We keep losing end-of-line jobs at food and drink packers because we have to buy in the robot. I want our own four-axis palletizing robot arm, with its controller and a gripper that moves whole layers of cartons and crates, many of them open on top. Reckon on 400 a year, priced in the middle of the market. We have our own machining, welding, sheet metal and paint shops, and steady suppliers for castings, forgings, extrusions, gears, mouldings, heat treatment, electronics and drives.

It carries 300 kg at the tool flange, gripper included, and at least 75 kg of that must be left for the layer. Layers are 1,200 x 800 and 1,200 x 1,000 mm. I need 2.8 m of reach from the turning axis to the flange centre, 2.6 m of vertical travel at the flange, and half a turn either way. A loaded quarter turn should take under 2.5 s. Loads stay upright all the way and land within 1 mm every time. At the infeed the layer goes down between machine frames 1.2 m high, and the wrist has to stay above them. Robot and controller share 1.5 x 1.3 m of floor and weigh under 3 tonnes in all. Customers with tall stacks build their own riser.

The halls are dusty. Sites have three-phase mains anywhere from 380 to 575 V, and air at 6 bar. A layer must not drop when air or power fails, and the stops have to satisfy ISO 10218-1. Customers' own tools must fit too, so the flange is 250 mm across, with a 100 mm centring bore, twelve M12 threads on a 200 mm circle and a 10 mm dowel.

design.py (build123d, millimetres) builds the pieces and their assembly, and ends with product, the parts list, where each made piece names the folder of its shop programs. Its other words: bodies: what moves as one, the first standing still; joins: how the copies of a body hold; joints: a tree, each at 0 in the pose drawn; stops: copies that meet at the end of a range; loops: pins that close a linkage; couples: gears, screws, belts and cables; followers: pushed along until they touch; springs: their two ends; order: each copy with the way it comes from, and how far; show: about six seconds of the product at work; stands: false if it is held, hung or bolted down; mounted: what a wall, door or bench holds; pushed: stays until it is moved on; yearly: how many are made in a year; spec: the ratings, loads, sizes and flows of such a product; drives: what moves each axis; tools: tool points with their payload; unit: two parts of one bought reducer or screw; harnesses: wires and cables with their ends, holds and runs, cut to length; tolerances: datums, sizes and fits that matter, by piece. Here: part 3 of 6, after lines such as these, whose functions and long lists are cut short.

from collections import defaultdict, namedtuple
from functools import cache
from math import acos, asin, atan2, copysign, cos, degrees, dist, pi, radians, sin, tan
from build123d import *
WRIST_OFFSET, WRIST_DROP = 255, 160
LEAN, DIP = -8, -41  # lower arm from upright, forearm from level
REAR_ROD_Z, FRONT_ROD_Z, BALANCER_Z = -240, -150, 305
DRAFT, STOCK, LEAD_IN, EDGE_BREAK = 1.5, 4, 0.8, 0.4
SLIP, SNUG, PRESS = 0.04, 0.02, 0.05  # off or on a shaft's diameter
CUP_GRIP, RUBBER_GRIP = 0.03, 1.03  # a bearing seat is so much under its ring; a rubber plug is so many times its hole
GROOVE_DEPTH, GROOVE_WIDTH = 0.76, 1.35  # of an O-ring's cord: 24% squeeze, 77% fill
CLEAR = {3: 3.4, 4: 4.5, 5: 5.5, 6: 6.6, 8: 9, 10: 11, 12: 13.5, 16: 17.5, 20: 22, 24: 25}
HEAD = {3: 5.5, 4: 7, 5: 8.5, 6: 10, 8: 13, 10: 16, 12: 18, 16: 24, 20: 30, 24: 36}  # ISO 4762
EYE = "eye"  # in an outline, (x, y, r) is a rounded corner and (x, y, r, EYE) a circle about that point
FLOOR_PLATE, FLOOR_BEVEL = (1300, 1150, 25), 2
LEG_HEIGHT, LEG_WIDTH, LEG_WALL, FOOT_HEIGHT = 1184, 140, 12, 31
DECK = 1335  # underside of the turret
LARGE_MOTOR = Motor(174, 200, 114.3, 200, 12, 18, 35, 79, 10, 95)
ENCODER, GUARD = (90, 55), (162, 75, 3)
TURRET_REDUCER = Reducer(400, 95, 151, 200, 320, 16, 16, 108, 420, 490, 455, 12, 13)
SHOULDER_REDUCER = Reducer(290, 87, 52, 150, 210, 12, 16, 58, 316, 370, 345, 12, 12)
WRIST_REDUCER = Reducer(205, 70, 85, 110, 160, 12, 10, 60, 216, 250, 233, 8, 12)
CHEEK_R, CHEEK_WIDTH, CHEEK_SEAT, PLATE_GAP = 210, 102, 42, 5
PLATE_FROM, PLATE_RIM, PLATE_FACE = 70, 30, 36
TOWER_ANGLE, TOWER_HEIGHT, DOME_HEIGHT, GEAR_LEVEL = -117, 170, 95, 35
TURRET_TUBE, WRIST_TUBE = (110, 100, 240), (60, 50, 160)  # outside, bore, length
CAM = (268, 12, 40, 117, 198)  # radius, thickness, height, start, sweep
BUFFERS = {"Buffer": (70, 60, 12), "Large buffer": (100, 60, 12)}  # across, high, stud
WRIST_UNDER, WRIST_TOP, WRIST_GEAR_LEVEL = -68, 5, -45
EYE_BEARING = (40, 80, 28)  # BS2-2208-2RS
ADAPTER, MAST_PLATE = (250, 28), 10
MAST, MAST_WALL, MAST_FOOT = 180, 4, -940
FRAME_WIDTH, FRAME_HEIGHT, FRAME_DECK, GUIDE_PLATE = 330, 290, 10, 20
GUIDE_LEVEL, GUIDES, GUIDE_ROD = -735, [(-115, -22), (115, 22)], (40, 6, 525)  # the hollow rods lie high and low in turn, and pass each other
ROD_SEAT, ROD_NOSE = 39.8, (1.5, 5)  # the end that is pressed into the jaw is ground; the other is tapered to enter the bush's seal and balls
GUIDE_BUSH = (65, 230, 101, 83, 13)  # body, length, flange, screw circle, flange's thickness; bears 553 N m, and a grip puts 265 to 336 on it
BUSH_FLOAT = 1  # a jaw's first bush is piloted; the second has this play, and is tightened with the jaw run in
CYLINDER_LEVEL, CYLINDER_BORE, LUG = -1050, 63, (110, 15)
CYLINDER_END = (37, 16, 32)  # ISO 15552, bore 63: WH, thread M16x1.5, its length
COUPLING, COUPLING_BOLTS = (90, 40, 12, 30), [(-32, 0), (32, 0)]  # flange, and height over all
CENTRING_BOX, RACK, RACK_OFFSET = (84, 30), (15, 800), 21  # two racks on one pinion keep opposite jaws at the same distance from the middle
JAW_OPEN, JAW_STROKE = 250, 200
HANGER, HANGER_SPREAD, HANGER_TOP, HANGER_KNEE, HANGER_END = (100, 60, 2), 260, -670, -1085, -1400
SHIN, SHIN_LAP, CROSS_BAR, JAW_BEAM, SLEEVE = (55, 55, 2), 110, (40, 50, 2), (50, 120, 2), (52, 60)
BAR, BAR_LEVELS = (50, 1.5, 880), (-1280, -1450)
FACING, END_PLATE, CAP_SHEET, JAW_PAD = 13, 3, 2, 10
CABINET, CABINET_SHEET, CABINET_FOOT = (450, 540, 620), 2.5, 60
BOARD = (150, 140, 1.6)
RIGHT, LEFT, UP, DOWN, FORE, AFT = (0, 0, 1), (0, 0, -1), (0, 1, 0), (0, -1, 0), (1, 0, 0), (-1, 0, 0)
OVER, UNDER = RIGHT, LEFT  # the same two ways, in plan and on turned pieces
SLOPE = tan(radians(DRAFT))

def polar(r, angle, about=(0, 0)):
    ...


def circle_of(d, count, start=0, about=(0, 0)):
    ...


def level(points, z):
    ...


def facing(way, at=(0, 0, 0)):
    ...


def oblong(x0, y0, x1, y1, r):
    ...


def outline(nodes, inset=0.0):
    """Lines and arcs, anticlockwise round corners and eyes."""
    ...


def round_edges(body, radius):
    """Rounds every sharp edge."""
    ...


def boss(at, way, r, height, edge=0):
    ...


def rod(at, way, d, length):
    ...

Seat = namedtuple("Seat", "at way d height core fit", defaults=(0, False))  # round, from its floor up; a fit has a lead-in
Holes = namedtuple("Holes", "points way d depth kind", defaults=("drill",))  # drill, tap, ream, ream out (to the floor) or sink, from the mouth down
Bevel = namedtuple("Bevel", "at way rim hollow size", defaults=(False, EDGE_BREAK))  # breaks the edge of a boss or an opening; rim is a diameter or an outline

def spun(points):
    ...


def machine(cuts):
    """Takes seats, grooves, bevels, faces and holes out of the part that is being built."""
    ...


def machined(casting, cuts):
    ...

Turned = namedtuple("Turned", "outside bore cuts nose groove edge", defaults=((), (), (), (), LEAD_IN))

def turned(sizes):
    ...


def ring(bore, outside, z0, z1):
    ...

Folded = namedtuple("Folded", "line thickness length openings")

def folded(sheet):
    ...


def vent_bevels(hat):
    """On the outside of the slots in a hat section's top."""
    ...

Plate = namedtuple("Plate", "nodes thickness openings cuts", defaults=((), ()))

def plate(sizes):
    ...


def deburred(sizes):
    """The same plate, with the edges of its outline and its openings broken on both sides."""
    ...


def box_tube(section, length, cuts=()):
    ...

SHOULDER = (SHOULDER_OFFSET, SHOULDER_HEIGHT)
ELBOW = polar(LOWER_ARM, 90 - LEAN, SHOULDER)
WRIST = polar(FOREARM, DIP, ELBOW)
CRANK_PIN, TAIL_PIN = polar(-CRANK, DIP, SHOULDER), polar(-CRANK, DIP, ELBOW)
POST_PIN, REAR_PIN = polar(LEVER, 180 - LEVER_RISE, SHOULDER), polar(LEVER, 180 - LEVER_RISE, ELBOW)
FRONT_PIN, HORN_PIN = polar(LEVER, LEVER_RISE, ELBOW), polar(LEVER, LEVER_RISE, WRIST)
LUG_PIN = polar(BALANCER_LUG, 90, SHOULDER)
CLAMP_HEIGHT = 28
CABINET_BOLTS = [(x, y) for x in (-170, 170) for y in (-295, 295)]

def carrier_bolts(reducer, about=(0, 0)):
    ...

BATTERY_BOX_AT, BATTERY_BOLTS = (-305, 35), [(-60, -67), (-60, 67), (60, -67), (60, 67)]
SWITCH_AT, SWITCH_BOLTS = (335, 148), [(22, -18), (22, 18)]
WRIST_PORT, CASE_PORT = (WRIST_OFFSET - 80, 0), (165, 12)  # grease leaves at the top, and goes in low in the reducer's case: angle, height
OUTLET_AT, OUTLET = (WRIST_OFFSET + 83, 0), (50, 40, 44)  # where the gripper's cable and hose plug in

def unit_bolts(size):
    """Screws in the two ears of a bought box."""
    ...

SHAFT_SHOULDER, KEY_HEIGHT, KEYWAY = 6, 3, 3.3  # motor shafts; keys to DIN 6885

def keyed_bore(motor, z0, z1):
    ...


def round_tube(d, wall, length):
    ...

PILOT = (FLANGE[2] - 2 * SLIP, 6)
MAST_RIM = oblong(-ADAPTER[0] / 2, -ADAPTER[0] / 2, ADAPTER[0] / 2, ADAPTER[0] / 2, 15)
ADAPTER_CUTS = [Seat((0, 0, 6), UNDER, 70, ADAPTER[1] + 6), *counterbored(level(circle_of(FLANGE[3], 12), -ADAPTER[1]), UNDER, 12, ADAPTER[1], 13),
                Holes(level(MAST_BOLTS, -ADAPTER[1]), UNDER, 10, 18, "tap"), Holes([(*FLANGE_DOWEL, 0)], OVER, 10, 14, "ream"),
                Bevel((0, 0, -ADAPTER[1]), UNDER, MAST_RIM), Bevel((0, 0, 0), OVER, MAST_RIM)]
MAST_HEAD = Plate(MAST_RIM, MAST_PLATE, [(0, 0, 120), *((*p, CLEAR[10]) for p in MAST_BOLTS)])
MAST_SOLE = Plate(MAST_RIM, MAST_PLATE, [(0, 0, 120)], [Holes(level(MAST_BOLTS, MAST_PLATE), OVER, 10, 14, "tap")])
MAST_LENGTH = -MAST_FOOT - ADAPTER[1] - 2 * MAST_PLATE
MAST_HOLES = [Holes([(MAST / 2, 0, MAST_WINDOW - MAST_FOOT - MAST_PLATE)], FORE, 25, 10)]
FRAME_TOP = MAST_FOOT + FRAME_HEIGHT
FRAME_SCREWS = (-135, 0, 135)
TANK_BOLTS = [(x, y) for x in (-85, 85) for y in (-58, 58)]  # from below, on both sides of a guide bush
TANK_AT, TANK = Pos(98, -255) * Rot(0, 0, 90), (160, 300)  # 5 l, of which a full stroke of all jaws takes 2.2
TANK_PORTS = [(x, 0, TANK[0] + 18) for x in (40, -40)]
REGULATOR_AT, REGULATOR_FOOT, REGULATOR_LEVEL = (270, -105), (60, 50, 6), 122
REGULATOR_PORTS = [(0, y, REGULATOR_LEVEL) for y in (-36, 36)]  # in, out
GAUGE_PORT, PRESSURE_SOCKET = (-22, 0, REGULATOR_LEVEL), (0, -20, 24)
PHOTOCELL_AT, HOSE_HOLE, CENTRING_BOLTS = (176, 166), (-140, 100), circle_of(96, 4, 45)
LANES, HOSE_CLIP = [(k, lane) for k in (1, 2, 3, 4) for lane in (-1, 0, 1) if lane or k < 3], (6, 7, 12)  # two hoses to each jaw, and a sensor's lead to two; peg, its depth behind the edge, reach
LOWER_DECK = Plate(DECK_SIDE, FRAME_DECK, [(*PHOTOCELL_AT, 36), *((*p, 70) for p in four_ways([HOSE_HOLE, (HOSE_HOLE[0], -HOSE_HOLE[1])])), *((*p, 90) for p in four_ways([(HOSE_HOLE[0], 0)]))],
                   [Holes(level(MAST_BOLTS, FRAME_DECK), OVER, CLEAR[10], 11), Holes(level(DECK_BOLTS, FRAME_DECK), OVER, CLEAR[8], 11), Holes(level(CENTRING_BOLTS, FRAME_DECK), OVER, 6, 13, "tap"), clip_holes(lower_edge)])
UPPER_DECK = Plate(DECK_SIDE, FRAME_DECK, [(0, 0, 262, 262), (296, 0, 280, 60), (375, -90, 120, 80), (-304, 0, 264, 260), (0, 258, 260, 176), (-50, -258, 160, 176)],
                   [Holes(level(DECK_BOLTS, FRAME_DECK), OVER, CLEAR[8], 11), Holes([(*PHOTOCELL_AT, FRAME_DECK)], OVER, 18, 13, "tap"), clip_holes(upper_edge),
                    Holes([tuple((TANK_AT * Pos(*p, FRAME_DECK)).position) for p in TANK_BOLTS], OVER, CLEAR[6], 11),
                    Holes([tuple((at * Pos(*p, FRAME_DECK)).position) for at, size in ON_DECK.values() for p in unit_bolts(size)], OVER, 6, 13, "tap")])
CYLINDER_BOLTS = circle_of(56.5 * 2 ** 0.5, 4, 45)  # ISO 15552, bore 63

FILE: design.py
CYLINDER_DROP, LUG_BOLTS = CYLINDER_LEVEL - GUIDE_LEVEL, [(x, y) for x in (-40, 40) for y in (-130, -185)]
BUSH_BOLTS = [p for at in GUIDES for p in circle_of(GUIDE_BUSH[3], 4, 45, at)]
PLATE_EDGES = (MAST_FOOT - GUIDE_LEVEL, FRAME_TOP - GUIDE_LEVEL)
GUIDE_RIM, GUIDE_WINDOWS = oblong(-FRAME_WIDTH / 2, PLATE_EDGES[0], FRAME_WIDTH / 2, PLATE_EDGES[1], 3), [(0, -20, 110), (-108, -128, 70), (108, -128, 70)]
GUIDE_CUTS = [*(Seat((x, y, 0), OVER, d, GUIDE_PLATE) for x, y, d in GUIDE_WINDOWS),
              *(Seat((*at, 0), OVER, GUIDE_BUSH[0] + play, GUIDE_PLATE, 0, True) for at, play in zip(GUIDES, (0, BUSH_FLOAT))),
              *deburred(Plate(GUIDE_RIM, GUIDE_PLATE, GUIDE_WINDOWS)).cuts,
              Holes(level(LUG_BOLTS + BUSH_BOLTS, GUIDE_PLATE), OVER, 8, GUIDE_PLATE + 3, "tap")]
GUIDE_EDGE_HOLES = [Holes([(x, y, GUIDE_PLATE / 2) for x in FRAME_SCREWS], way, 8, 18, "tap") for y, way in zip(PLATE_EDGES, (DOWN, UP))]
RACK_LEVELS = [MAST_FOOT - FRAME_DECK - CENTRING_BOX[1] * k for k in (0.5, 1.5)]
CYLINDER_LUG = Plate(oblong(-LUG[0] / 2, CYLINDER_DROP - 42, LUG[0] / 2, -115, 12), LUG[1], [(0, CYLINDER_DROP, 45.5), (RACK_OFFSET, sum(RACK_LEVELS) / 2 - GUIDE_LEVEL, 20, 50)],
                     [Holes(level(LUG_BOLTS + [(x, y + CYLINDER_DROP) for x, y in CYLINDER_BOLTS], LUG[1]), OVER, CLEAR[8], LUG[1] + 1)])
JAW_SPAN = 2 * HANGER_SPREAD - HANGER[1]
HANGER_AT = JAW_OPEN + SLEEVE[1] / 2
SHIN_AT, CROSS_AT = HANGER_AT + (HANGER[0] - SHIN[0]) / 2 - HANGER[2], HANGER_AT + 26
BAR_AT, PAD_AT = HANGER_AT - 45, CROSS_AT - CROSS_BAR[0] / 2 - JAW_PAD
ROD_PAD = Plate(oblong(-COUPLING[0] / 2, -COUPLING[1] / 2, COUPLING[0] / 2, COUPLING[1] / 2, 4), JAW_PAD, (), [Holes(level(COUPLING_BOLTS, JAW_PAD), OVER, 8, JAW_PAD + 3, "tap")])
RACK_POST, POST_FOOT = (30, 16, 72), CYLINDER_LEVEL + CROSS_BAR[1] / 2
RACK_POST_HOLES = [Holes([(RACK_POST[0] / 2, 0, z - POST_FOOT) for z in RACK_LEVELS], FORE, 10, RACK_POST[0] + 1)]
BEAM_HOLES = [Seat((-JAW_BEAM[0] / 2, -y, JAW_SPAN / 2 + x), FORE, SLEEVE[0] + 0.1, JAW_BEAM[0]) for x, y in GUIDES]
ROD_SLEEVE = Turned((0, *SLEEVE), (0, GUIDE_ROD[0] - 2, SLEEVE[1]), [Seat((0, 0, SLEEVE[1]), UNDER, ROD_SEAT - PRESS, SLEEVE[1], GUIDE_ROD[0] - 2, True)])  # a jaw's two are bored together, after welding
HOLLOW_ROD = Turned((0, GUIDE_ROD[0], GUIDE_ROD[2] - SLEEVE[1], ROD_SEAT, GUIDE_ROD[2]), (0, GUIDE_ROD[0] - 2 * GUIDE_ROD[1], GUIDE_ROD[2]), nose=ROD_NOSE)
HANGER_HOLES = [Holes([(SHIN_AT - HANGER_AT, HANGER[1] / 2, SHIN_LAP - z) for z in (20, 55)], UP, 16, HANGER[1] + 1)]  # for plug welds to the shin, which runs up inside
END_PLATE_BOLTS = (-1290, -1375)
SHIN_HOLES = [Holes([(0, SHIN[1] / 2, z - HANGER_END) for z in END_PLATE_BOLTS], UP, 11, 4)]
PLATE_AT = HANGER_SPREAD + SHIN[1] / 2
FACING_GAP = 6.5  # clears the welds
LONG_FACING, SHORT_FACING = 2 * (PLATE_AT - FACING_GAP), BAR[2] / 2 - PLATE_AT - END_PLATE - FACING_GAP
BAND, BAND_LINE = (9, 0.6), [(0, 0, BAR[0] / 2, EYE), (-6, 0, BAR[0] / 2 + 2, EYE)]  # a band clamp sinks into the facing, clear of the goods
BANDS = {LONG_FACING: (LONG_FACING / 4, 3 * LONG_FACING / 4), SHORT_FACING: (25, SHORT_FACING - 25)}
HANGER_CAP = Plate(oblong(-HANGER[0] / 2, -HANGER[1] / 2, HANGER[0] / 2, HANGER[1] / 2, 4), CAP_SHEET, [(20, 0, 8)])  # the hole vents the tubes
KNEE_CAP = Plate(oblong(-HANGER[0] / 2, -HANGER[1] / 2, SHIN_AT - HANGER_AT - SHIN[0] / 2, HANGER[1] / 2, 4), CAP_SHEET)
GUSSET = Plate([(0, 0, 2), (0, -110, 2), (12, -110, 4), (90, -12, 4), (90, 0, 2)], CAP_SHEET)
BAR_PLATE = Plate([(BAR_AT, BAR_LEVELS[0], 31, EYE), (BAR_AT, BAR_LEVELS[1], 31, EYE), (SHIN_AT + 50, HANGER_END - 20, 30), (SHIN_AT + 50, BAR_LEVELS[0] + 25, 30)],
                  END_PLATE, [*((BAR_AT, z, BAR[0] + 0.4) for z in BAR_LEVELS), *((SHIN_AT, z, CLEAR[8]) for z in END_PLATE_BOLTS)])


def make_gripper_adapter():
    with BuildPart() as piece:
        extrude(Face(outline(MAST_RIM)), -ADAPTER[1])
        Cylinder(PILOT[0] / 2, PILOT[1], align=(Align.CENTER, Align.CENTER, Align.MIN))
        chamfer(piece.edges().group_by(Axis.Z)[-1], LEAD_IN)
        machine(ADAPTER_CUTS)
    return piece.part


def make_mast():
    return box_tube((MAST, MAST, MAST_WALL), MAST_LENGTH, MAST_HOLES)


def make_mast_head():
    return plate(MAST_HEAD)


def make_mast_sole():
    return plate(MAST_SOLE)


def make_lower_deck():
    return plate(deburred(LOWER_DECK))


def make_upper_deck():
    return plate(deburred(UPPER_DECK))


def make_guide_plate():
    with BuildPart() as piece:
        extrude(Face(outline(GUIDE_RIM)), GUIDE_PLATE)
        machine(GUIDE_CUTS + GUIDE_EDGE_HOLES)
    return piece.part


def make_guide_rod():
    return turned(HOLLOW_ROD)


def make_jaw_beam():
    return box_tube(JAW_BEAM, JAW_SPAN, BEAM_HOLES)


def make_rod_sleeve():
    return turned(ROD_SLEEVE)


def make_rack_post():
    with BuildPart() as piece:
        with BuildSketch():
            Rectangle(*RACK_POST[:2])
        extrude(amount=RACK_POST[2])
        machine(RACK_POST_HOLES)
    return piece.part


def make_knee_cap():
    return plate(KNEE_CAP)


def make_jaw_hanger():
    return box_tube(HANGER, HANGER_TOP - HANGER_KNEE, HANGER_HOLES)


def make_hanger_cap():
    return plate(HANGER_CAP)


def make_jaw_gusset():
    return plate(GUSSET)


def make_jaw_cross_bar():
    return box_tube(CROSS_BAR, JAW_SPAN)


def make_jaw_pad():
    return plate(ROD_PAD)


def make_cylinder_lug():
    return plate(CYLINDER_LUG)


def make_jaw_shin():
    return box_tube(SHIN, HANGER_KNEE + SHIN_LAP - HANGER_END, SHIN_HOLES)


def make_jaw_end_plate():
    return plate(BAR_PLATE)


def make_jaw_bar():
    return round_tube(*BAR)


# ================================================================ controller
DEEP, WIDE, HIGH = CABINET
CABINET_FLOOR = CABINET_FOOT + CABINET_SHEET
BACK_WALL = Plane((DEEP / 2 - CABINET_SHEET / 2, 0, 0), x_dir=(0, -1, 0), z_dir=AFT).location
LEFT_WALL = Plane((0, WIDE / 2 + CABINET_SHEET / 2, 0), x_dir=AFT, z_dir=(0, 1, 0)).location  # its outside
RIGHT_WALL = Plane((0, CABINET_SHEET / 2 - WIDE / 2, 0), x_dir=AFT, z_dir=(0, 1, 0)).location  # its inside
UNITS = {"Servo amplifier": (380, 180, 170), "Contactor": (60, 90, 90), "Power supply": (100, 70, 110), "Braking resistor": (400, 50, 107),
         "Transformer": (150, 260, 190), "Cabinet fan": (120, 120, 38), "Earth bar": (150, 24, 12), "Heat exchanger": (280, 360, 40)}
TERMINAL_PITCH, TERMINAL_HEIGHT = 9, 10
TERMINALS = {"Servo amplifier": {"mains": (55, -60, 3), "earth": (165, -60, 1), "resistor": (115, -60, 2), "logic": (105, 60, 3), "bus": (-120, 60, 2)},  # x, y, poles
             "Contactor": {"in": (0, 30, 3), "control": (0, 0, 6), "out": (0, -30, 3)}, "Power supply": {"in": (-10, 20, 3), "earth": (30, 20, 1), "out": (-25, -20, 2)},
             "Transformer": {"in": (-20, 50, 3), "out": (45, -100, 3), "control": (45, -40, 3), "earth": (-10, -110, 1)},
             "Earth bar": {name: (15 * k - 67.5, 0, 1) for k, name in enumerate(("Door", "Mains", "Table", "Transformer", "Turret", "Power supply", "Servo amplifier", "Braking resistor", "Duct", "Cabinet"))},
             "Isolator": {"in": (0, -22, 3), "out": (0, 22, 3)}, "Stop contacts": {"contacts": (0, 0, 4)}}
AMPLIFIER_OUTPUTS, AMPLIFIER_INPUTS = ([(x, UNITS["Servo amplifier"][1] / 2 + 8, z) for x in (-66, -22, 22, 66)] for z in (135, 98))  # motors, encoders
AMPLIFIER_AT, HEAT_SINK = (-45, 225), (300, 140, 62)  # the sink stands through the back wall, on a gasket
ON_BACK_WALL = [("Servo amplifier", *AMPLIFIER_AT), ("Contactor", 205, 130), ("Contactor", 205, 310), ("Power supply", 185, 500)]
# The cabinet is closed. Two fans blow room air through a duct on its back, over heat sink and braking resistor; a heat exchanger on the door cools the rest.
DUCT, DUCT_FOOT = (213, 135, 580), 20  # half width, depth, height
IN_DUCT = [("Cabinet fan", -115, 225), ("Cabinet fan", 25, 225), ("Braking resistor", 0, 430)]
DUCT_WALL = BACK_WALL * Pos(0, 0, -DUCT[1] - CABINET_SHEET / 2)
DUCT_STUDS, DUCT_ENTRIES = [(u, v) for u in (-DUCT[0] - 16, DUCT[0] + 16) for v in (50, 310, 570)], [(120, 60), (140, 365), (160, 45)]  # braking, signals, earth
RESISTOR_LEADS, FAN_LEAD = [(x, -UNITS["Braking resistor"][1] / 2, 40) for x in (175, 90, 135)], (45, 60, 25)  # power, thermostat, earth
EXCHANGER_TERMINAL = (80, 115)  # on its back, in the door's upper window
BOARDS_AT = {"Main board": (-160, 490), "Stop board": (35, 490)}
BOARD_HOLES = [(x * (BOARD[0] / 2 - 5), y * (BOARD[1] / 2 - 5)) for x in (-1, 0, 1) for y in (-1, 1)]
PANEL_SWITCHES, SWITCH_DEPTH = [("Isolator knob", "Isolator", (120, 530)), ("Stop button", "Stop contacts", (20, 550)), ("Mode key", "Mode contacts", (20, 470))], 60
BULKHEADS = [("Cable gland", (190, 380)), ("Air inlet", (-60, 490)), ("Fence socket", (-60, 570)), ("Pendant socket", (-125, 490)), ("Line socket", (-125, 570))]
CABLE_ENTRY, SIDE_ENTRY = (40, 60), (-150, 170)
DOOR_WIDTH, DOOR_FLANGE, DOOR_SWING = 496, 33, 70  # it opens between two legs, until its duct meets one
HINGES, HINGE_AXIS = (110, HIGH - 110), (DOOR_WIDTH / 2 + 9, 9)  # heights; beside the door and off the flange
LOCKS = {"lower lock": (-210, 130), "upper lock": (-210, HIGH - 130)}  # their wing knobs are the door's handles
DOOR_TIE, ROOF_TIES = (185, 450), [(20, -130), (-130, -195)]  # the heat exchanger's lead hangs along the hinge between two of these
WALL_TIE = (160, 170)  # holds the door's earth lead before it crosses the hinge
GASKET = (10, 3, 2)  # width, free and squeezed thickness
DOOR_FACE = -DEEP / 2 - CABINET_SHEET / 2


def on_wall(wall, points):
    return [tuple((wall * Pos(*p)).position) for p in points]


SHELL = Folded([(-DEEP / 2, DOOR_FLANGE - WIDE / 2), (-DEEP / 2, -WIDE / 2), (DEEP / 2, -WIDE / 2), (DEEP / 2, WIDE / 2), (-DEEP / 2, WIDE / 2), (-DEEP / 2, WIDE / 2 - DOOR_FLANGE)], CABINET_SHEET, HIGH,
               [(2, WIDE / 2 - AMPLIFIER_AT[0], AMPLIFIER_AT[1], HEAT_SINK[0] + 4, HEAT_SINK[1] + 4), *((2, WIDE / 2 - u, v, 25) for u, v in DUCT_ENTRIES),
                *((3, DEEP / 2 + x, z, d) for fittings, d in ((PANEL_SWITCHES, 22.5), (BULKHEADS, 20.5)) for *_, (x, z) in fittings)])


def stud_points(mounted):
    return [(u + x, v + y) for name, u, v in mounted for x, y in unit_bolts(UNITS[name])]


SHELL_HOLES = [Holes(on_wall(BACK_WALL, stud_points(ON_BACK_WALL) + DUCT_STUDS), AFT, 6, 4),
               Holes(on_wall(BACK_WALL, [(u + x, v + y) for u, v in BOARDS_AT.values() for x, y in BOARD_HOLES]), AFT, 4.2, 4)]
SILL = Plate(oblong(DOOR_FLANGE - WIDE / 2, 0, WIDE / 2 - DOOR_FLANGE, 30, 1), CABINET_SHEET)
REAR_DUCT = Folded([(-DUCT[0] - 30, CABINET_SHEET / 2), (-DUCT[0], CABINET_SHEET / 2), (-DUCT[0], DUCT[1]), (DUCT[0], DUCT[1]), (DUCT[0], CABINET_SHEET / 2), (DUCT[0] + 30, CABINET_SHEET / 2)], CABINET_SHEET, DUCT[2],
                   [*((0, 14, v - DUCT_FOOT, 7) if u < 0 else (4, 16, v - DUCT_FOOT, 7) for u, v in DUCT_STUDS),
                    *((2, DUCT[0] + u, v - DUCT_FOOT + 13 * k, 104, 8) for _, u, v in IN_DUCT[:2] for k in range(-4, 5)),
                    *((2, DUCT[0] + u, DUCT[2] - 25 - 13 * k, 180, 8) for u in (-100, 100) for k in range(6))])
REAR_DUCT_HOLES = [Holes([(u, DUCT[1] + CABINET_SHEET / 2, v - DUCT_FOOT) for u, v in stud_points(IN_DUCT)], UP, 6, 4)]
DUCT_END = Plate(oblong(-DUCT[0] - CABINET_SHEET / 2, 0, DUCT[0] + CABINET_SHEET / 2, DUCT[1] + CABINET_SHEET / 2, 5), CABINET_SHEET, [(0, 20, 8)])  # the hole drains it
CABINET_RIM = oblong(DOOR_FACE, -WIDE / 2 - CABINET_SHEET / 2, -DOOR_FACE, WIDE / 2 + CABINET_SHEET / 2, 5)
EARTH_AT, DOOR_EARTH, DUCT_EARTH, ON_BASE = (75, -150), (150, 300), (160, 150), {"Transformer": (-115, 82), "Earth bar": (-100, -150)}
CABINET_BASE = Plate(CABINET_RIM, CABINET_SHEET, (), [Holes(level([(u + x, v + y) for name, (u, v) in ON_BASE.items() for x, y in unit_bolts(UNITS[name])], CABINET_SHEET), OVER, 6, 4)])
CABINET_ROOF = Plate(CABINET_RIM, CABINET_SHEET, [(*CABLE_ENTRY, 60), (*SIDE_ENTRY, 25)], [Bevel((0, 0, CABINET_SHEET), OVER, CABINET_RIM)])
DOOR_RIM, COWL_BOLTS = oblong(-DOOR_WIDTH / 2, 2, DOOR_WIDTH / 2, HIGH - 2, 8), [(x, HIGH / 2 + z) for x in (-179, 179) for z in (-230, 230)]
DOOR = Plate(DOOR_RIM, CABINET_SHEET, [*((*p, 22.5) for p in LOCKS.values()), *((0, HIGH / 2 + z, 220, 90) for z in (-115, 115))],
             [Holes(level(COWL_BOLTS, CABINET_SHEET), OVER, 8.7, 4), Holes(level(stud_points([("Heat exchanger", 0, HIGH / 2)]), CABINET_SHEET), OVER, 6, 4)])
DOOR_DUCT = Folded([(-190, 1), (-165, 1), (-165, 45), (165, 45), (165, 1), (190, 1)], 2, 520,
                   [*((2, 165, z, 140, 14) for z in (50, 470)), *((leg, along, z, 7) for leg, along in ((0, 11), (4, 14)) for z in (30, 490))])

SKID, SKID_LENGTH = (CABINET_FOOT, CABINET_FOOT, 3), 640
SKID_HOLES = [Holes([(0, CABINET_FOOT / 2, SKID_LENGTH / 2 + y) for _, y in CABINET_BOLTS[:2]], UP, d, depth) for d, depth in ((CLEAR[8] + 1, CABINET_FOOT + 1), (22, 8))]


def make_cabinet_shell():
    return machined((folded(SHELL), []), SHELL_HOLES)


def make_cabinet_base():
    return plate(CABINET_BASE)


def make_cabinet_roof():
    return plate(CABINET_ROOF)


def make_cabinet_door():
    return plate(DOOR)


def make_door_duct():
    return machined((folded(DOOR_DUCT), []), vent_bevels(DOOR_DUCT))


def make_door_sill():
    return plate(SILL)


def make_rear_duct():
    return machined((folded(REAR_DUCT), []), REAR_DUCT_HOLES + vent_bevels(REAR_DUCT))


def make_duct_end():
    return plate(DUCT_END)


def make_cabinet_skid():
    return box_tube(SKID, SKID_LENGTH, SKID_HOLES)


def bare_board():
    with BuildPart() as piece:
        with BuildSketch():
            Rectangle(*BOARD[:2])
            with Locations(*BOARD_HOLES):
                Circle(1.6, mode=Mode.SUBTRACT)
        extrude(amount=BOARD[2])
    return piece.part


def make_main_board():
    return bare_board()


def make_stop_board():
    return bare_board()


# ================================================================ bought parts, to their catalogue sizes
def built(*solids, less=()):
    with BuildPart() as piece:
        for solid in solids:
            add(solid)
        if less:
            add(less, mode=Mode.SUBTRACT)
    return piece.part


def block(w, h, z0, z1, at=(0, 0), r=2):
    return Solid.extrude(Face(outline(oblong(-w / 2, -h / 2, w / 2, h / 2, r))), (0, 0, z1 - z0)).moved(Pos(*at, z0))


def hexagon(flats, z0, z1):
    return Solid.extrude(Face(Wire.make_polygon(level(circle_of(flats / cos(radians(30)), 6), z0))), (0, 0, z1 - z0))


def pins(points, d, z0, z1):
    return [rod((*p, z0), OVER, d, z1 - z0) for p in points]


def screw(standard, d, length):
    r, high = {"ISO4762": (HEAD[d] / 2, d), "ISO7380": (0.875 * d, 0.55 * d)}[standard]
    crown = [(r, 0.9 * d), (r - 0.1 * d, d)] if standard == "ISO4762" else [(r, 0.1 * d), (0.75 * r, 0.38 * d), (0.45 * r, high)]
    return built(spun([(0, -length), (d / 2 - 0.5, -length), (d / 2, 0.5 - length), (d / 2, 0), (r, 0), *crown, (0, high)]),
                 less=[hexagon((0.8 if standard == "ISO4762" else 0.6) * d, 0.45 * high, high)])


def taper_ring(sizes, outer):
    """Cup or cone of a tapered roller bearing; the cup's back is on z = 0."""
    bore, outside, width = sizes
    play, rim = (0.02, outside / 2) if outer else (-0.02, bore / 2)
    race = [bore / 2 + (outside - bore) * f + play for f in (0.3, 0.42)]
    return built(spun([(rim, 0), (race[0], 0), (race[1], width), (rim, width)]))


def barrel_ring(outer):
    bore, outside, width = EYE_BEARING
    play, rim, mid = (0.02, outside / 2, 0) if outer else (-0.02, bore / 2, 0)
    race = (bore + outside) / 4 + play
    return built(spun([(rim, -width / 2), (race, -width / 2), (race + 3, mid), (race, width / 2), (rim, width / 2)]))


def lip_seal(shaft, outside, width):
    a, b = shaft / 2, (outside + 0.3) / 2  # DIN 3760 press allowance
    return built(spun([(a + 1, 0), (b, 0), (b, width), (b - 2, width), (b - 2, 2), (a + 3, 2), (a + 2, width - 1), (a, width - 1), (a, width - 3)]))


def lock_nut(thread, outside, width):
    return built(ring(thread, outside, 0, width), less=[block(8, 8, 0, width, p, 0.5) for p in circle_of(outside, 4)])


def motor_sockets(motor):
    """Mouths of the power and the encoder socket, on the -Y side."""
    return [(0, -motor.square / 2 - 18, z) for z in (round(0.3 * motor.length), motor.length - 22)]


def motor_housing(motor):
    s, c, n = motor.square / 2, 0.2 * motor.square, motor.length
    body = Solid.extrude(Face(Wire.make_polygon([(s, c), (c, s), (-c, s), (-s, c), (-s, -c), (-c, -s), (c, -s), (s, -c)])), (0, 0, n))
    sockets = [(rod(at, UP, d, 20), rod(at, UP, d - 4, 12) - rod(at, UP, d - 8, 12)) for at, d in zip(motor_sockets(motor), (28, 21))]
    taps = pins(GUARD_BOLTS, 6, n - 13, n) if motor is LARGE_MOTOR else []
    return built(body, block(motor.square, motor.square, 0, motor.flange, r=14), rod((0, 0, -5), OVER, motor.spigot - SLIP, 6), *(s for s, _ in sockets),
                 less=[rod((0, 0, -6), OVER, motor.shaft + 10.1, n + 7), ring(1, 1.7 * s, 0.14 * n, 0.92 * n), *(s for _, s in sockets), *taps,
                       *pins(circle_of(motor.circle, 4, 45), CLEAR[motor.bolt], -1, motor.flange)])


def motor_stator(motor):
    return built(ring(motor.rotor + 1.5, 0.85 * motor.square, 0.14 * motor.length, 0.7 * motor.length))


def motor_brake(motor):
    return built(ring(motor.shaft + 11, 0.8 * motor.square, 0.74 * motor.length, 0.92 * motor.length), less=[ring(1, motor.rotor + 12, 0.78 * motor.length, 0.78 * motor.length + 6)])


def motor_rotor(motor):
    n, wide = motor.length, motor.key - SLIP / 2
    key = Solid.make_box(motor.shaft / 2 + KEY_HEIGHT, wide, motor.reach - 16, Plane((0, -wide / 2, 4 - motor.reach)))
    return built(rod((0, 0, -motor.reach), OVER, motor.shaft - SLIP / 2, motor.reach), key, rod((0, 0, -SHAFT_SHOULDER), OVER, motor.shaft + 10, n + SHAFT_SHOULDER - 0.2),
                 rod((0, 0, 0.14 * n + 0.2), OVER, motor.rotor, 0.56 * n), rod((0, 0, 0.78 * n + 0.3), OVER, motor.rotor + 10, 5.4),
                 less=[rod((0, 0, -motor.reach), OVER, motor.bolt, 32)])


def encoder():
    return built(boss((0, 0, 0), OVER, ENCODER[0] / 2, ENCODER[1], 12))


GUARD_BOLTS = [(0, -59), (0, 59)]


def guard_skin():
    d, high, wall = GUARD
    with BuildPart() as skin:
        add(boss((0, 0, 0), OVER, d / 2 - 2, high, 18))
        add([boss((*p, high + 2), UNDER, 6.5, high - 2, 1.2) for p in GUARD_BOLTS], mode=Mode.SUBTRACT)
        fillet(skin.edges(Select.NEW), 1.5 * wall)
        add(pins(GUARD_BOLTS, CLEAR[6], -1, 5), mode=Mode.SUBTRACT)
    return skin.part


def guard_room():
    d, high, wall = GUARD
    with BuildPart() as room:
        add(boss((0, 0, 0), OVER, d / 2 - 2 - wall, high - wall, 18 - wall))
        add([boss((*p, high), UNDER, 9, high) for p in GUARD_BOLTS], mode=Mode.SUBTRACT)
        fillet(room.edges(Select.NEW).filter_by_position(Axis.Z, high / 2, high), 0.6 * wall)
    return room.part


def make_encoder_guard():
    with BuildPart() as piece:
        add(guard_skin())
        add(guard_room(), mode=Mode.SUBTRACT)
    return piece.part


ECCENTRIC, DISC_GAP, SUN_COLLAR = 1.5, 1, (20, 23)


def reducer_levels(r):
    """Section of the main bearings, and the planes between which the cycloid discs run. The output face is z = 0."""
    return r.ball, round(0.36 * r.height), round(0.7 * r.height)


def reducer_carrier(r):
    b, low, high = reducer_levels(r)
    bolts, cranks = carrier_bolts(r), circle_of(2 * r.crank, 3)
    if r is SHOULDER_REDUCER:
        holes = pins(bolts, CLEAR[r.bolt], 0, r.height) + pins(bolts, HEAD[r.bolt] + 2, 66, r.height)
    else:
        holes = pins(bolts, r.bolt, 0, 1.8 * r.bolt) + [ring(1, r.hollow + 6.2, SUN_COLLAR[0] - 0.05, SUN_COLLAR[1] + 0.05)]
    return built(ring(r.hollow, r.carrier, 0, low - b), ring(r.hollow, r.carrier - 2 * b, low - b, low), ring(r.hollow, r.pilot - SLIP, -6, 0), *pins(bolts, 1.6 * r.bolt, low, high),
                 ring(r.hollow, r.carrier - 2 * b, high, high + b), ring(r.hollow, r.carrier, high + b, r.height),
                 less=[*holes, *pins(cranks, 0.28 * r.height, 8, r.height), *pins(cranks, 2 * r.crank - r.hollow + 4, r.height - b, r.height)])


def reducer_bearing(r):
    b = reducer_levels(r)[0]
    return built(ring(r.carrier - 2 * b + 0.06, r.carrier + 1, 0.03, b - 0.03))


def reducer_disc(r):
    b, low, high = reducer_levels(r)
    return built(ring(r.hollow + 4, r.carrier - 2 * b + 1, 0, (high - low) / 2 - DISC_GAP / 2),
                 less=pins(carrier_bolts(r), 1.6 * r.bolt + 4, 0, high) + pins(circle_of(2 * r.crank, 3), 0.28 * r.height + 5, 0, high))


def reducer_crank(r):
    b, low, high = reducer_levels(r)
    d, half = 0.28 * r.height, (high - low) / 2
    return built(rod((0, 0, 8), OVER, d, r.height - 9), rod((ECCENTRIC, 0, low), OVER, d + 5, half), rod((-ECCENTRIC, 0, low + half), OVER, d + 5, half),
                 rod((0, 0, r.height - b + 1), OVER, 2 * r.crank - r.hollow + 1.6, b - 2))


def reducer_case(r, bolts):
    b, low, high = reducer_levels(r)
    pin_ring = ring(r.carrier - 2 * b + 4.4, r.carrier + 4, low, high)
    if r is SHOULDER_REDUCER:
        flange = ring(r.carrier + 1, r.flange, CHEEK_SEAT + 5, PLATE_FROM + 5)
        return built(ring(r.carrier + 1, r.spigot - SLIP, 3, 89), flange, pin_ring, less=pins(bolts, CLEAR[r.ring_bolt], 0, 90))
    seat, lid = r.height - CASE_GRIP[r.ring_bolt], ring(r.hollow + 10.1, r.carrier + 2, r.height + 1, r.height + 6)
    port = [rod((0, 0, CASE_PORT[1]), (*polar(1, CASE_PORT[0]), 0), 8, r.flange)] if r is WRIST_REDUCER else []
    return built(ring(r.carrier + 1, r.flange, 4, r.height), ring(r.carrier + 1, r.spigot - SLIP, r.height, r.height + 6), lid, pin_ring,
                 less=pins(bolts, CLEAR[r.ring_bolt], 0, r.height) + pins(bolts, HEAD[r.ring_bolt] + 1, 0, seat) + port)


CASE_GRIP = {12: 40, 8: 20}
TURRET_SUN, WRIST_SUN = TURRET_REDUCER.height + GEAR_LEVEL, WRIST_REDUCER.height + WRIST_GEAR_LEVEL - WRIST_UNDER


def reducer_sun(r, gears, top):
    """Hollow input shaft, with the flange that carries the centre gear."""
    bore = {TURRET_REDUCER: TURRET_TUBE, WRIST_REDUCER: WRIST_TUBE}[r][0] + 3
    return built(ring(bore, r.hollow + 6, *SUN_COLLAR), ring(bore, r.hollow - 2, SUN_COLLAR[1], top), ring(bore, r.hollow - 0.1, SUN_COLLAR[1], r.height * 0.84),
                 ring(bore, gears.circle + 20, r.height + 7, top), ring(bore, r.hollow + 10, r.height + 0.1, top),
                 ring(bore, gears.bore - SLIP, top, top + 10), less=pins(circle_of(gears.circle, gears.count), gears.bolt, top - 2.4 * gears.bolt, top))


def input_gear():
    return built(rod((0, 0, -90), OVER, SHOULDER_REDUCER.hollow - 2, 90 - SHAFT_SHOULDER), less=[*keyed_bore(LARGE_MOTOR, -80, 0), rod((0, 0, -90), OVER, CLEAR[12], 12)])


def cable_clamp(bore):
    """Rubber-lined block clamp on an M8 stud, with an M6 thread on top; the cable runs along X. Its upper half hinges open, so no plug has to pass it."""
    return built(block(26, 40, 8, 56, r=4), hexagon(17, 0, 8), rod((0, 0, -11), OVER, 8, 11), rod((-8, -20, CLAMP_HEIGHT), FORE, 7, 16),
                 less=[rod((-20, 0, CLAMP_HEIGHT), FORE, bore, 40), rod((0, 0, 43), OVER, 6, 13), block(30, 24, CLAMP_HEIGHT - 0.4, CLAMP_HEIGHT + 0.4, (0, 12)), hexagon(4, 52, 56).moved(Pos(0, 16))])


def buffer(name):
    d, high, stud = BUFFERS[name]
    return built(boss((0, 0, 0), OVER, d / 2 - SLOPE * high, high, 5), rod((0, 0, 0), UNDER, stud, 18))


def panel_socket(thread):
    return built(rod((0, 0, -12), OVER, 20, 12), hexagon(max(24, thread + 3), 0, 5), ring(thread - 4, thread, 5, 5 + thread))


def grommet(hole, bore, wall):
    a, b = bore / 2, hole / 2
    return built(spun([(a, -wall - 5), (b - 1, -wall - 5), (b + 2, -wall - 1), (b + 2, -wall), (b, -wall), (b, 0), (b + 5, 0), (b + 5, 4), (a, 5)]))


def unit_box(size, sockets=()):
    w, h, d = size
    return built(block(w, h, 0, d, r=4), block(w, h + 44, 0, 6, r=4), *(rod(at, tuple(-v for v in way), across, 8) for at, way, across in sockets),
                 less=pins(unit_bolts(size), CLEAR[6], 0, 6))


def cabinet_unit(name, sockets=()):
    front = UNITS[name][2]
    return built(unit_box(UNITS[name], sockets), *(block(TERMINAL_PITCH * poles + 6, 16, front, front + TERMINAL_HEIGHT, (x, y)) for x, y, poles in TERMINALS[name].values()))


def servo_amplifier():
    w, h, deep = HEAT_SINK
    return built(cabinet_unit("Servo amplifier", [(at, UP, d) for points, d in ((AMPLIFIER_OUTPUTS, 28), (AMPLIFIER_INPUTS, 21)) for at in points]),
                 block(w, h, -8, 0, r=20), *(block(4, h - 2, -deep, -8, (18 * k, 0), 1) for k in range(-7, 8)))


def door_gasket():
    width, thick, _ = GASKET
    return built(block(DOOR_WIDTH, HIGH - 4, -thick, 0, (0, HIGH / 2), 8), less=[block(DOOR_WIDTH - 2 * width, HIGH - 4 - 2 * width, -thick, 0, (0, HIGH / 2))])


def frame_leaf():
    """Two knuckles, on the cabinet's flange. Y is along the pin, Z off the flange."""
    return built(rod((0, -40, 0), UP, 16, 80), block(12, 80, -HINGE_AXIS[1], 0, r=0.5), block(6, 80, -HINGE_AXIS[1], -6, (6, 0), 0.5), less=[rod((0, -20.1, 0), UP, 17, 40.2), rod((0, -40, 0), UP, 8, 80)])


def door_leaf():
    face = GASKET[2] + CABINET_SHEET - HINGE_AXIS[1]
    return built(rod((0, -20, 0), UP, 16, 40), block(30, 40, face, face + 4, (-15, 0), 0.5), less=[rod((0, -20, 0), UP, 8.1, 40)])


def hinge_pin():
    return built(spun([(0, -80), (3, -80), (4, -78), (4, 0), (6, 0), (6, 2), (0, 2)]))


TONGUE = -GASKET[2] - 2 * CABINET_SHEET  # from the door's face to the back of the flange


def lock_body():
    """For a 22.5 panel hole."""
    return built(ring(14.1, 28, 0, 5), ring(14.1, 22, TONGUE + 0.1, 0))


def lock_knob():
    return built(block(8, 8, TONGUE - 3.8, TONGUE, r=1), rod((0, 0, TONGUE), OVER, 14, 6 - TONGUE), rod((0, 0, 5), OVER, 24, 20), block(10, 52, 12, 32, r=4), less=[rod((0, 0, TONGUE - 4), OVER, 6, 14)])


def lock_tongue():
    """Both its edges are ramps of 18 degrees, which draw the door onto its gasket."""
    ramps = [block(34, 20, -4, 0, (-31, 0), 0.5).moved(Pos(0, 3.5 * side) * Rot(18 * side, 0, 0)) for side in (-1, 1)]
    return built(block(56, 19, 0, 4, (-16, 0), 6), less=[block(8.05, 8.05, 0, 4, r=0.5), *ramps])


def cabinet_fan():
    return built(unit_box(UNITS["Cabinet fan"]), less=[ring(48, 114, -1, 40) - [block(130, 5, -1, 41), block(5, 130, -1, 41)]])


def switch_head(bezel, knob):
    """For a 22.5 panel hole, IEC 60947-5-1."""
    return built(rod((0, 0, -16), OVER, 22, 31), rod((0, 0, 0), OVER, bezel, 6), boss((0, 0, 14), OVER, knob / 2, 18, 6))


def bulkhead(bore):
    return built(ring(bore, 20, -12, 0), hexagon(24, 0, 6), boss((0, 0, 6), OVER, 11, 18, 4), less=[rod((0, 0, -12), OVER, bore, 40)])


def switch_block(side):
    return built(block(side, side, -CABINET_SHEET - SWITCH_DEPTH, -CABINET_SHEET), less=[rod((0, 0, -20), OVER, 22, 20)])


CYLINDER_LENGTH = 121 + JAW_STROKE
CYLINDER_PORTS = [(49, 0, -22), (49, 0, 16 - CYLINDER_LENGTH)]


def sensor_slot(z0, z1, play=0):
    return [block(3 - play, 7 - play, z0, z1, (34, STROKE_SOCKET[1]), 0.3), block(4, 5 - play, z0, z1, (36, STROKE_SOCKET[1]), 0.3)]


def cylinder_body():
    return built(block(75, 75, -CYLINDER_LENGTH, 0, r=7), rod((0, 0, 0), OVER, 45 - 2 * SLIP, 29), *(rod(at, AFT, 14, 14) for at in CYLINDER_PORTS),
                 less=[rod((0, 0, -68 - JAW_STROKE), OVER, CYLINDER_BORE, JAW_STROKE + 30), rod((0, 0, -40), OVER, 20.1, 70), *pins(CYLINDER_BOLTS, 8, -18, 0), *sensor_slot(-CYLINDER_LENGTH, -40)])


def cylinder_rod():
    shoulder = CYLINDER_END[0] + JAW_STROKE
    return built(rod((0, 0, -68), OVER, CYLINDER_BORE - 0.1, 30), rod((0, 0, -40), OVER, 20, shoulder + 40), rod((0, 0, shoulder), OVER, *CYLINDER_END[1:]))


def rod_coupling():
    w, h, flange, high = COUPLING
    return built(block(w, h, -flange, 0, r=4), rod((0, 0, -high), OVER, 32, high), hexagon(24, -high - 8, -high),
                 less=[rod((0, 0, -4), UNDER, CYLINDER_END[1], high + 4), *pins(COUPLING_BOLTS, CLEAR[8], -flange, 0)])


PINION_RADIUS = RACK_OFFSET - RACK[0] / 2 + 1.5


def centring_box():
    side, high = CENTRING_BOX
    return built(block(side, side, -high / 2, high / 2, r=4), less=[*(rod((-side, y, 0), FORE, RACK[0] + 0.1, 2 * side) for y in (-RACK_OFFSET, RACK_OFFSET)), rod((0, 0, -7.1), OVER, 2 * PINION_RADIUS + 4, 14.2),
                                                                    rod((0, 0, -high), OVER, 12.05, 2 * high), *pins(CENTRING_BOLTS, CLEAR[6], -high, high)])


def centring_pinion():
    return built(rod((0, 0, -7), OVER, 2 * PINION_RADIUS - 0.2, 14), rod((0, 0, -14), OVER, 12, 28))


def centring_rack():
    return built(rod((0, 0, 0), UNDER, *RACK), less=[block(10, 20, -RACK[1], -25, (PINION_RADIUS - RACK_OFFSET - 5, 0)), rod((0, 0, 0), UNDER, 8, 20)])


STROKE_SOCKET, STROKE_SCREW, PHOTOCELL_SOCKET = (58, -22, -170), (51.5, -22, -120), (0, 0, 40)


def stroke_sensor():
    """Slides into the cylinder's T-slot, where a screw jams it."""
    return built(block(14, 14, -268, -53, (44.5, STROKE_SOCKET[1])), rod(STROKE_SOCKET, AFT, 10, 8), *sensor_slot(-268, -53, 0.3), less=[rod(STROKE_SCREW, AFT, 3, 20)])


def diamond_pin():
    """Its free end bears only on two narrow lands, across the line to the round pin."""
    return built(rod((0, 0, 0), OVER, 10 - SNUG, 12), rod((0, 0, 12), OVER, 10 + CUP_GRIP, 12), less=[block(4, 14, 0, 12, (5.5, 0), 0.3).moved(Rot(0, 0, angle)) for angle in (30, 150, 210, 330)])


def hose_clip():
    peg, _, reach = HOSE_CLIP
    return built(rod((0, 0, 0), UNDER, peg * RUBBER_GRIP, 9), block(reach + 10, 10, 0, 6, (reach / 2, 0), 4), less=[rod((reach, 0, 0), OVER, 6, 6), block(6, 3.5, 0, 6, (reach + 4, 0), 0.3)])


def photocell():
    return built(rod((0, 0, -20), OVER, 18, 52), hexagon(24, 0, 4), rod(PHOTOCELL_SOCKET, UNDER, 10, 9))


def air_tank():
    d, length = TANK
    vessel = round_edges(rod((-length / 2, 0, d / 2 + 10), FORE, d, length), 55)
    saddles = [block(16, 132, 0, 45, (x, 0)) for x, _ in TANK_BOLTS[::2]]
    return built(vessel, *saddles, *(rod(at, UNDER, 14, 12) for at in TANK_PORTS), less=[vessel.offset_3d([], -2.5), *pins(TANK_BOLTS, 6, 0, 18)])


def filter_regulator():
    """Bowl, body, locking knob and gauge, on an angle bracket."""
    z = REGULATOR_LEVEL
    return built(unit_box(REGULATOR_FOOT), block(4, 44, 0, z - 14, (-24, 0), 1), boss((0, 0, z - 20), UNDER, 17, 72, 10), block(44, 44, z - 20, z + 20, r=5), boss((0, 0, z + 20), OVER, 16, 42, 4),
                 rod((22, 0, z), FORE, 14, 10), rod((30, 0, z), FORE, 42, 20), rod(REGULATOR_PORTS[0], UP, 14, dist(*REGULATOR_PORTS)), less=[rod(GAUGE_PORT, FORE, 10, 10)])


def pressure_switch():
    return built(rod((0, 0, -8), OVER, 10, 8), hexagon(17, 0, 8), rod((0, 0, 8), OVER, 26, 30), rod(PRESSURE_SOCKET, UP, 10, 10))


def guide_bush():
    body, length, flange, circle, thick = GUIDE_BUSH
    return built(ring(GUIDE_ROD[0] + 0.06, body - SLIP, thick - length, 0), ring(GUIDE_ROD[0] + 0.06, flange, 0, thick), less=pins(circle_of(circle, 4, 45), CLEAR[8], 0, thick))


OUTLET_IN, OUTLET_OUT = [(x, -OUTLET[1] / 2 - 8, 30) for x in (-10, 14)], [(12, y, OUTLET[2] + 8) for y in (-11, 11)]  # cable, air
BATTERY_SOCKET, SWITCH_SOCKET = (70, -30, 143), (-12, 28, 60)


def battery_box():
    return built(block(200, 110, 0, 135, r=6), block(150, 154, 0, 4), rod(BATTERY_SOCKET, UNDER, 10, 8),
                 *(rod((-104, y, z), FORE, 40, 6) for y in (-25, 25) for z in (42, 96)), less=pins(BATTERY_BOLTS, CLEAR[6], 0, 4))


def zone_switch():
    gap = SWITCH_AT[0] - CAM[0] - CAM[1] / 2 - 9
    return built(block(40, 40, 0, 96, (-12, 0)), block(66, 54, 0, 4), rod((-gap, 0, 78), FORE, 30, 30), rod(SWITCH_SOCKET, DOWN, 10, 8), less=pins(SWITCH_BOLTS, CLEAR[6], 0, 4))


def earth_stud(foot):
    """The ring lug lies between its collar and its nut."""
    return built(rod((0, 0, -foot), OVER, 6, 16 + foot), hexagon(13, 0, 4), hexagon(10, 5, 11))


def bar_facing(length):
    """Half a tube, on the side of the load."""
    return built(ring(BAR[0], BAR[0] + 2 * FACING, 0, length), less=[block(100, 100, -1, length + 1, (50, 0)), *(band(2 * FACING).moved(Pos(0, 0, z)) for z in BANDS[length])])


def band(thickness):
    return Solid.extrude(Face(outline(BAND_LINE, -thickness), [outline(BAND_LINE)]), (0, 0, BAND[0])).moved(Pos(0, 0, -BAND[0] / 2))


def band_clamp():
    x = BAR[0] / 2 + 4.3
    return built(band(BAND[1]), block(8, 16, -6, 6, (x, 0)), hexagon(7, 8, 13).moved(facing(UP, (x, 0, 0)).location))


def o_ring(bore, cord):
    return built(Solid.make_torus((bore + cord) / 2, cord / 2))


def grease_nipple():
    return built(rod((0, 0, -8), OVER, 8, 8), hexagon(10, 0, 5), boss((0, 0, 5), OVER, 3.2, 9, 2))


# ================================================================ where each copy goes, in the order of assembly
SIDE = Pos(0, 0, FLOOR_PLATE[2]) * Plane.YZ.location
PLAN = SIDE * facing(UP).location
FLIP = Rot(180, 0, 0)


def link_frame(pivot, angle=0, z=0):
    return SIDE * Pos(*pivot, z) * Rot(0, 0, angle)


def where(frame, point=(0, 0, 0)):
    return [round(v, 4) for v in (frame * Pos(*point)).position]


def toward(frame, way=OVER):
    return [round(v, 6) for v in (frame * Pos(*way)).position - frame.position]


TURRET, ARM, FORE_ARM = link_frame((0, DECK)), link_frame(SHOULDER, 90 - LEAN), link_frame(ELBOW, DIP)
CRANK_ARM, LEVER_ARM, WRIST_BODY = link_frame(SHOULDER, DIP + 180), link_frame(ELBOW), link_frame(WRIST)
LINK, REAR_ROD, FRONT_ROD = link_frame(CRANK_PIN, 90 - LEAN), link_frame(POST_PIN, 90 - LEAN, REAR_ROD_Z), link_frame(FRONT_PIN, DIP, FRONT_ROD_Z)
BALANCER_ANGLE = degrees(atan2(LUG_PIN[1] - ELBOW[1], LUG_PIN[0] - ELBOW[0]))
UPPER_EYE, LOWER_EYE = link_frame(ELBOW, BALANCER_ANGLE, BALANCER_Z), link_frame(LUG_PIN, BALANCER_ANGLE + 180, BALANCER_Z)
BALANCER = UPPER_EYE * facing(FORE).location
TABLE_TOP, TURRET_PLAN, CABINET_AT = PLAN * Pos(0, 0, LEG_HEIGHT), PLAN * Pos(0, 0, DECK), PLAN * Pos(0, 0, CABINET_FLOOR)
WRIST_PLAN = WRIST_BODY * facing(UP, (WRIST_OFFSET, 0, 0)).location
TOOL = WRIST_PLAN * Pos(0, 0, -WRIST_DROP)

places, bodies, joins, steps, screws, o_rings = defaultdict(list), defaultdict(list), [], [[]], {}, {}


def fit(piece, body, *spots):
    """Adds copies to a body, and gives their names."""
    names = [f"{piece}-{len(places[piece]) + k + 1}" for k in range(len(spots))]
    places[piece] += spots
    bodies[body] += names
    return names


def put(names, frame, travel, way=OVER):
    steps[-1].append({"put": names, "from": toward(frame, way), "travel": travel})
    return names[0]


def mount(piece, body, spot, travel, way=OVER):
    return put(fit(piece, body, spot), spot, travel, way)


def join(how, host, *names):
    joins.extend([name, host, how] for name in names)


def bolt(d, length, body, frame, points, z, button=False, room=25):
    name = f"{'Button screw' if button else 'Screw'} M{d}x{length}" + " with thread lock" * (not button and d > 3)
    screws[name] = ("ISO7380" if button else "ISO4762", d, length)
    return put(fit(name, body, *(frame * Pos(x, y, z) for x, y in points)), frame, length + room)


def bolt_up(d, length, body, frame, points, z, room=25):
    return bolt(d, length, body, frame * FLIP, [(x, -y) for x, y in points], -z, room=room)


def aside():
    steps.append([])


def close(name):
    group = steps.pop()
    steps[-1].append({"group": name, "steps": group})
    return ["@" + name]


def bring(name, frame, travel, way=OVER):
    put(close(name), frame, travel, way)


def taper_bearing(kind, spot, housing, outer, inner):
    """The cup is pressed into the housing from +Z. The cone is a snug fit on its shaft, and is clamped endwise."""
    cup, cone = fit(f"{kind} bearing cup", outer, spot) + fit(f"{kind} bearing cone", inner, spot)
    put([cup, cone], spot, 60)
    join("press", housing, cup)


def face_seal(d, cord, body, face):
    """An O-ring in the step of a pilot bore, or in a groove; +Z points out of the metal."""
    name = f"O-ring {round(d)}x{cord}"
    o_rings[name] = (round(d), cord)
    mount(name, body, face * Pos(0, 0, -round(GROOVE_DEPTH * cord, 1) / 2), 10)


def grease_ports(body, frame, points, z):
    """The plug is taken out while grease goes in at the nipple."""
    for piece, point in zip(("Grease nipple", "Grease plug"), points):
        mount(piece, body, frame * Pos(*point, z), 20)


def seal(kind, body, spot, housing, way=OVER):
    join("press", housing, mount(kind + " seal", body, spot, 90, way))


def reducer_core(kind, r, frame, carrier, case):
    b, low, high = reducer_levels(r)
    return (fit(f"{kind} reducer carrier", carrier, frame) + fit(f"{kind} main bearing", case, frame * Pos(0, 0, low - b), frame * Pos(0, 0, high))
            + fit(f"{kind} cycloid disc", carrier, frame * Pos(ECCENTRIC, 0, low), frame * Pos(-ECCENTRIC, 0, (low + high + DISC_GAP) / 2))
            + fit(f"{kind} eccentric shaft", carrier, *(frame * Pos(*p) for p in circle_of(2 * r.crank, 3))))


motors = {}


def motor_unit(axis, kind, motor, frame, body, turn=0):
    """Starts a group with the motor; gives its rotor's frame."""
    aside()
    spin = frame * Rot(0, 0, turn)
    parts = fit(f"{kind} motor housing", body, frame) + fit(f"{kind} motor rotor", axis + " rotor", spin) + fit(f"{kind} motor stator", body, frame)
    put(parts + fit(f"{kind} motor brake", body, frame) + fit(f"{kind} motor encoder", body, frame * Pos(0, 0, motor.length)), frame, 50)
    motors[axis] = (motor, frame, *parts)
    return spin


def geared_motor(axis, kind, name, sizes, frame, body, turn, washer, draw_bolt, screw_length):
    motor, rotor = sizes.motor, axis + " rotor"
    face_seal(motor.spigot, 2, body, frame)
    end = motor_unit(axis, kind, motor, frame, body, turn + 180 / sizes.gears.pinion) * Pos(0, 0, -SHAFT_SHOULDER - sizes.length)
    mount(name + " pinion", rotor, end, 90, UNDER)
    mount(name + " pinion washer", rotor, end * FLIP, 20)
    bolt_up(motor.bolt, draw_bolt, rotor, end, [(0, 0)], -washer)
    bring(axis + " motor", frame, sizes.length + 40)
    bolt(motor.bolt, screw_length, body, frame, circle_of(motor.circle, 4, 45), motor.flange)


clamps = {}


def fit_clamps(table, frame, body):
    for name, c in table.items():
        spot = frame * Plane(c.at, x_dir=c.along, z_dir=c.way).location
        clamps[name] = (mount(f"Cable clamp {c.bore}", body, spot, 20), spot)


units = {}


def press_nuts(sheet, back, points, body):
    """From behind the sheet, whose front is toward +Z."""
    nuts = fit("Press nut", body, *(back * Pos(*p) * FLIP for p in points))
    put(nuts, back, 20, UNDER)
    join("press", sheet, *nuts)


def press_studs(sheet, face, points, body="base"):
    studs = fit("Press stud", body, *(face * Pos(*p, -CABINET_SHEET) for p in points))
    put(studs, face, 25, UNDER)
    join("press", sheet, *studs)


def lock_nuts(face, points, z, body="base"):
    put(fit("Lock nut M6", body, *(face * Pos(*p, z) for p in points)), face, 25)


def on_studs(name, sheet, spot, travel=30, body="base"):
    press_studs(sheet, spot, unit_bolts(UNITS[name]), body)
    units[mount(name, body, spot, travel)] = spot
    lock_nuts(spot, unit_bolts(UNITS[name]), 6, body)


def nipple(body, frame, at, way):
    mount("Grease nipple", body, frame * facing(way, at).location, 20)


# ---- controller and pedestal
mount("Floor plate", "base", PLAN * Pos(0, 0, -FLOOR_PLATE[2]), 50)
aside()
mount("Cabinet base", "base", PLAN * Pos(0, 0, CABINET_FOOT), 50)
for x in sorted({x for x, _ in CABINET_BOLTS}):
    join("weld", "Cabinet base-1", mount("Cabinet skid", "base", PLAN * facing(DOWN, (x, SKID_LENGTH / 2, CABINET_FOOT / 2)).location, 50, DOWN))
mount("Cabinet shell", "base", CABINET_AT, 50)
DOORWAY = CABINET_AT * Plane((DOOR_FACE, 0, 0), x_dir=DOWN, z_dir=AFT).location
for spot in (DOORWAY * Pos(0, 0, -CABINET_SHEET), DOORWAY * Pos(0, HIGH, -CABINET_SHEET) * Rot(0, 0, 180)):
    join("weld", "Cabinet shell-1", mount("Door sill", "base", spot, 30))
DOOR_HINGES = [DOORWAY * Pos(HINGE_AXIS[0], height, HINGE_AXIS[1]) for height in HINGES]
join("weld", "Cabinet shell-1", *(mount("Hinge frame leaf", "base", spot, 30) for spot in DOOR_HINGES))
join("weld", "Cabinet shell-1", "Cabinet base-1", mount("Cabinet roof", "base", CABINET_AT * Pos(0, 0, HIGH), 50))
joins += [["Door sill-1", "Cabinet base-1", "weld"], ["Door sill-2", "Cabinet roof-1", "weld"]]
WALL, ROOF = CABINET_AT * BACK_WALL, CABINET_AT * Pos(0, 0, HIGH + CABINET_SHEET)
for name, at in BOARDS_AT.items():
    posts = fit("Standoff", "base", *(WALL * Pos(*at) * Pos(*p, -CABINET_SHEET) for p in BOARD_HOLES))
    put(posts, WALL, 20)
    join("press", "Cabinet shell-1", *posts)
    mount(name, "base", WALL * Pos(*at, 10 - CABINET_SHEET), 30)
    bolt(3, 8, "base", WALL * Pos(*at), BOARD_HOLES, 10 - CABINET_SHEET + BOARD[2])
OUTSIDE, duct_studs = WALL * Pos(0, 0, -CABINET_SHEET) * FLIP, [(u, -v) for u, v in DUCT_STUDS]
press_studs("Cabinet shell-1", OUTSIDE, duct_studs)
join("snap", "Cabinet shell-1", *(mount("Small grommet", "base", WALL * Pos(*at), 30) for at in DUCT_ENTRIES))

for name, u, v in ON_BACK_WALL:
    on_studs(name, "Cabinet shell-1", WALL * Pos(u, v), DEEP + HEAT_SINK[2])
for name, at in ON_BASE.items():
    on_studs(name, "Cabinet base-1", CABINET_AT * Pos(*at))
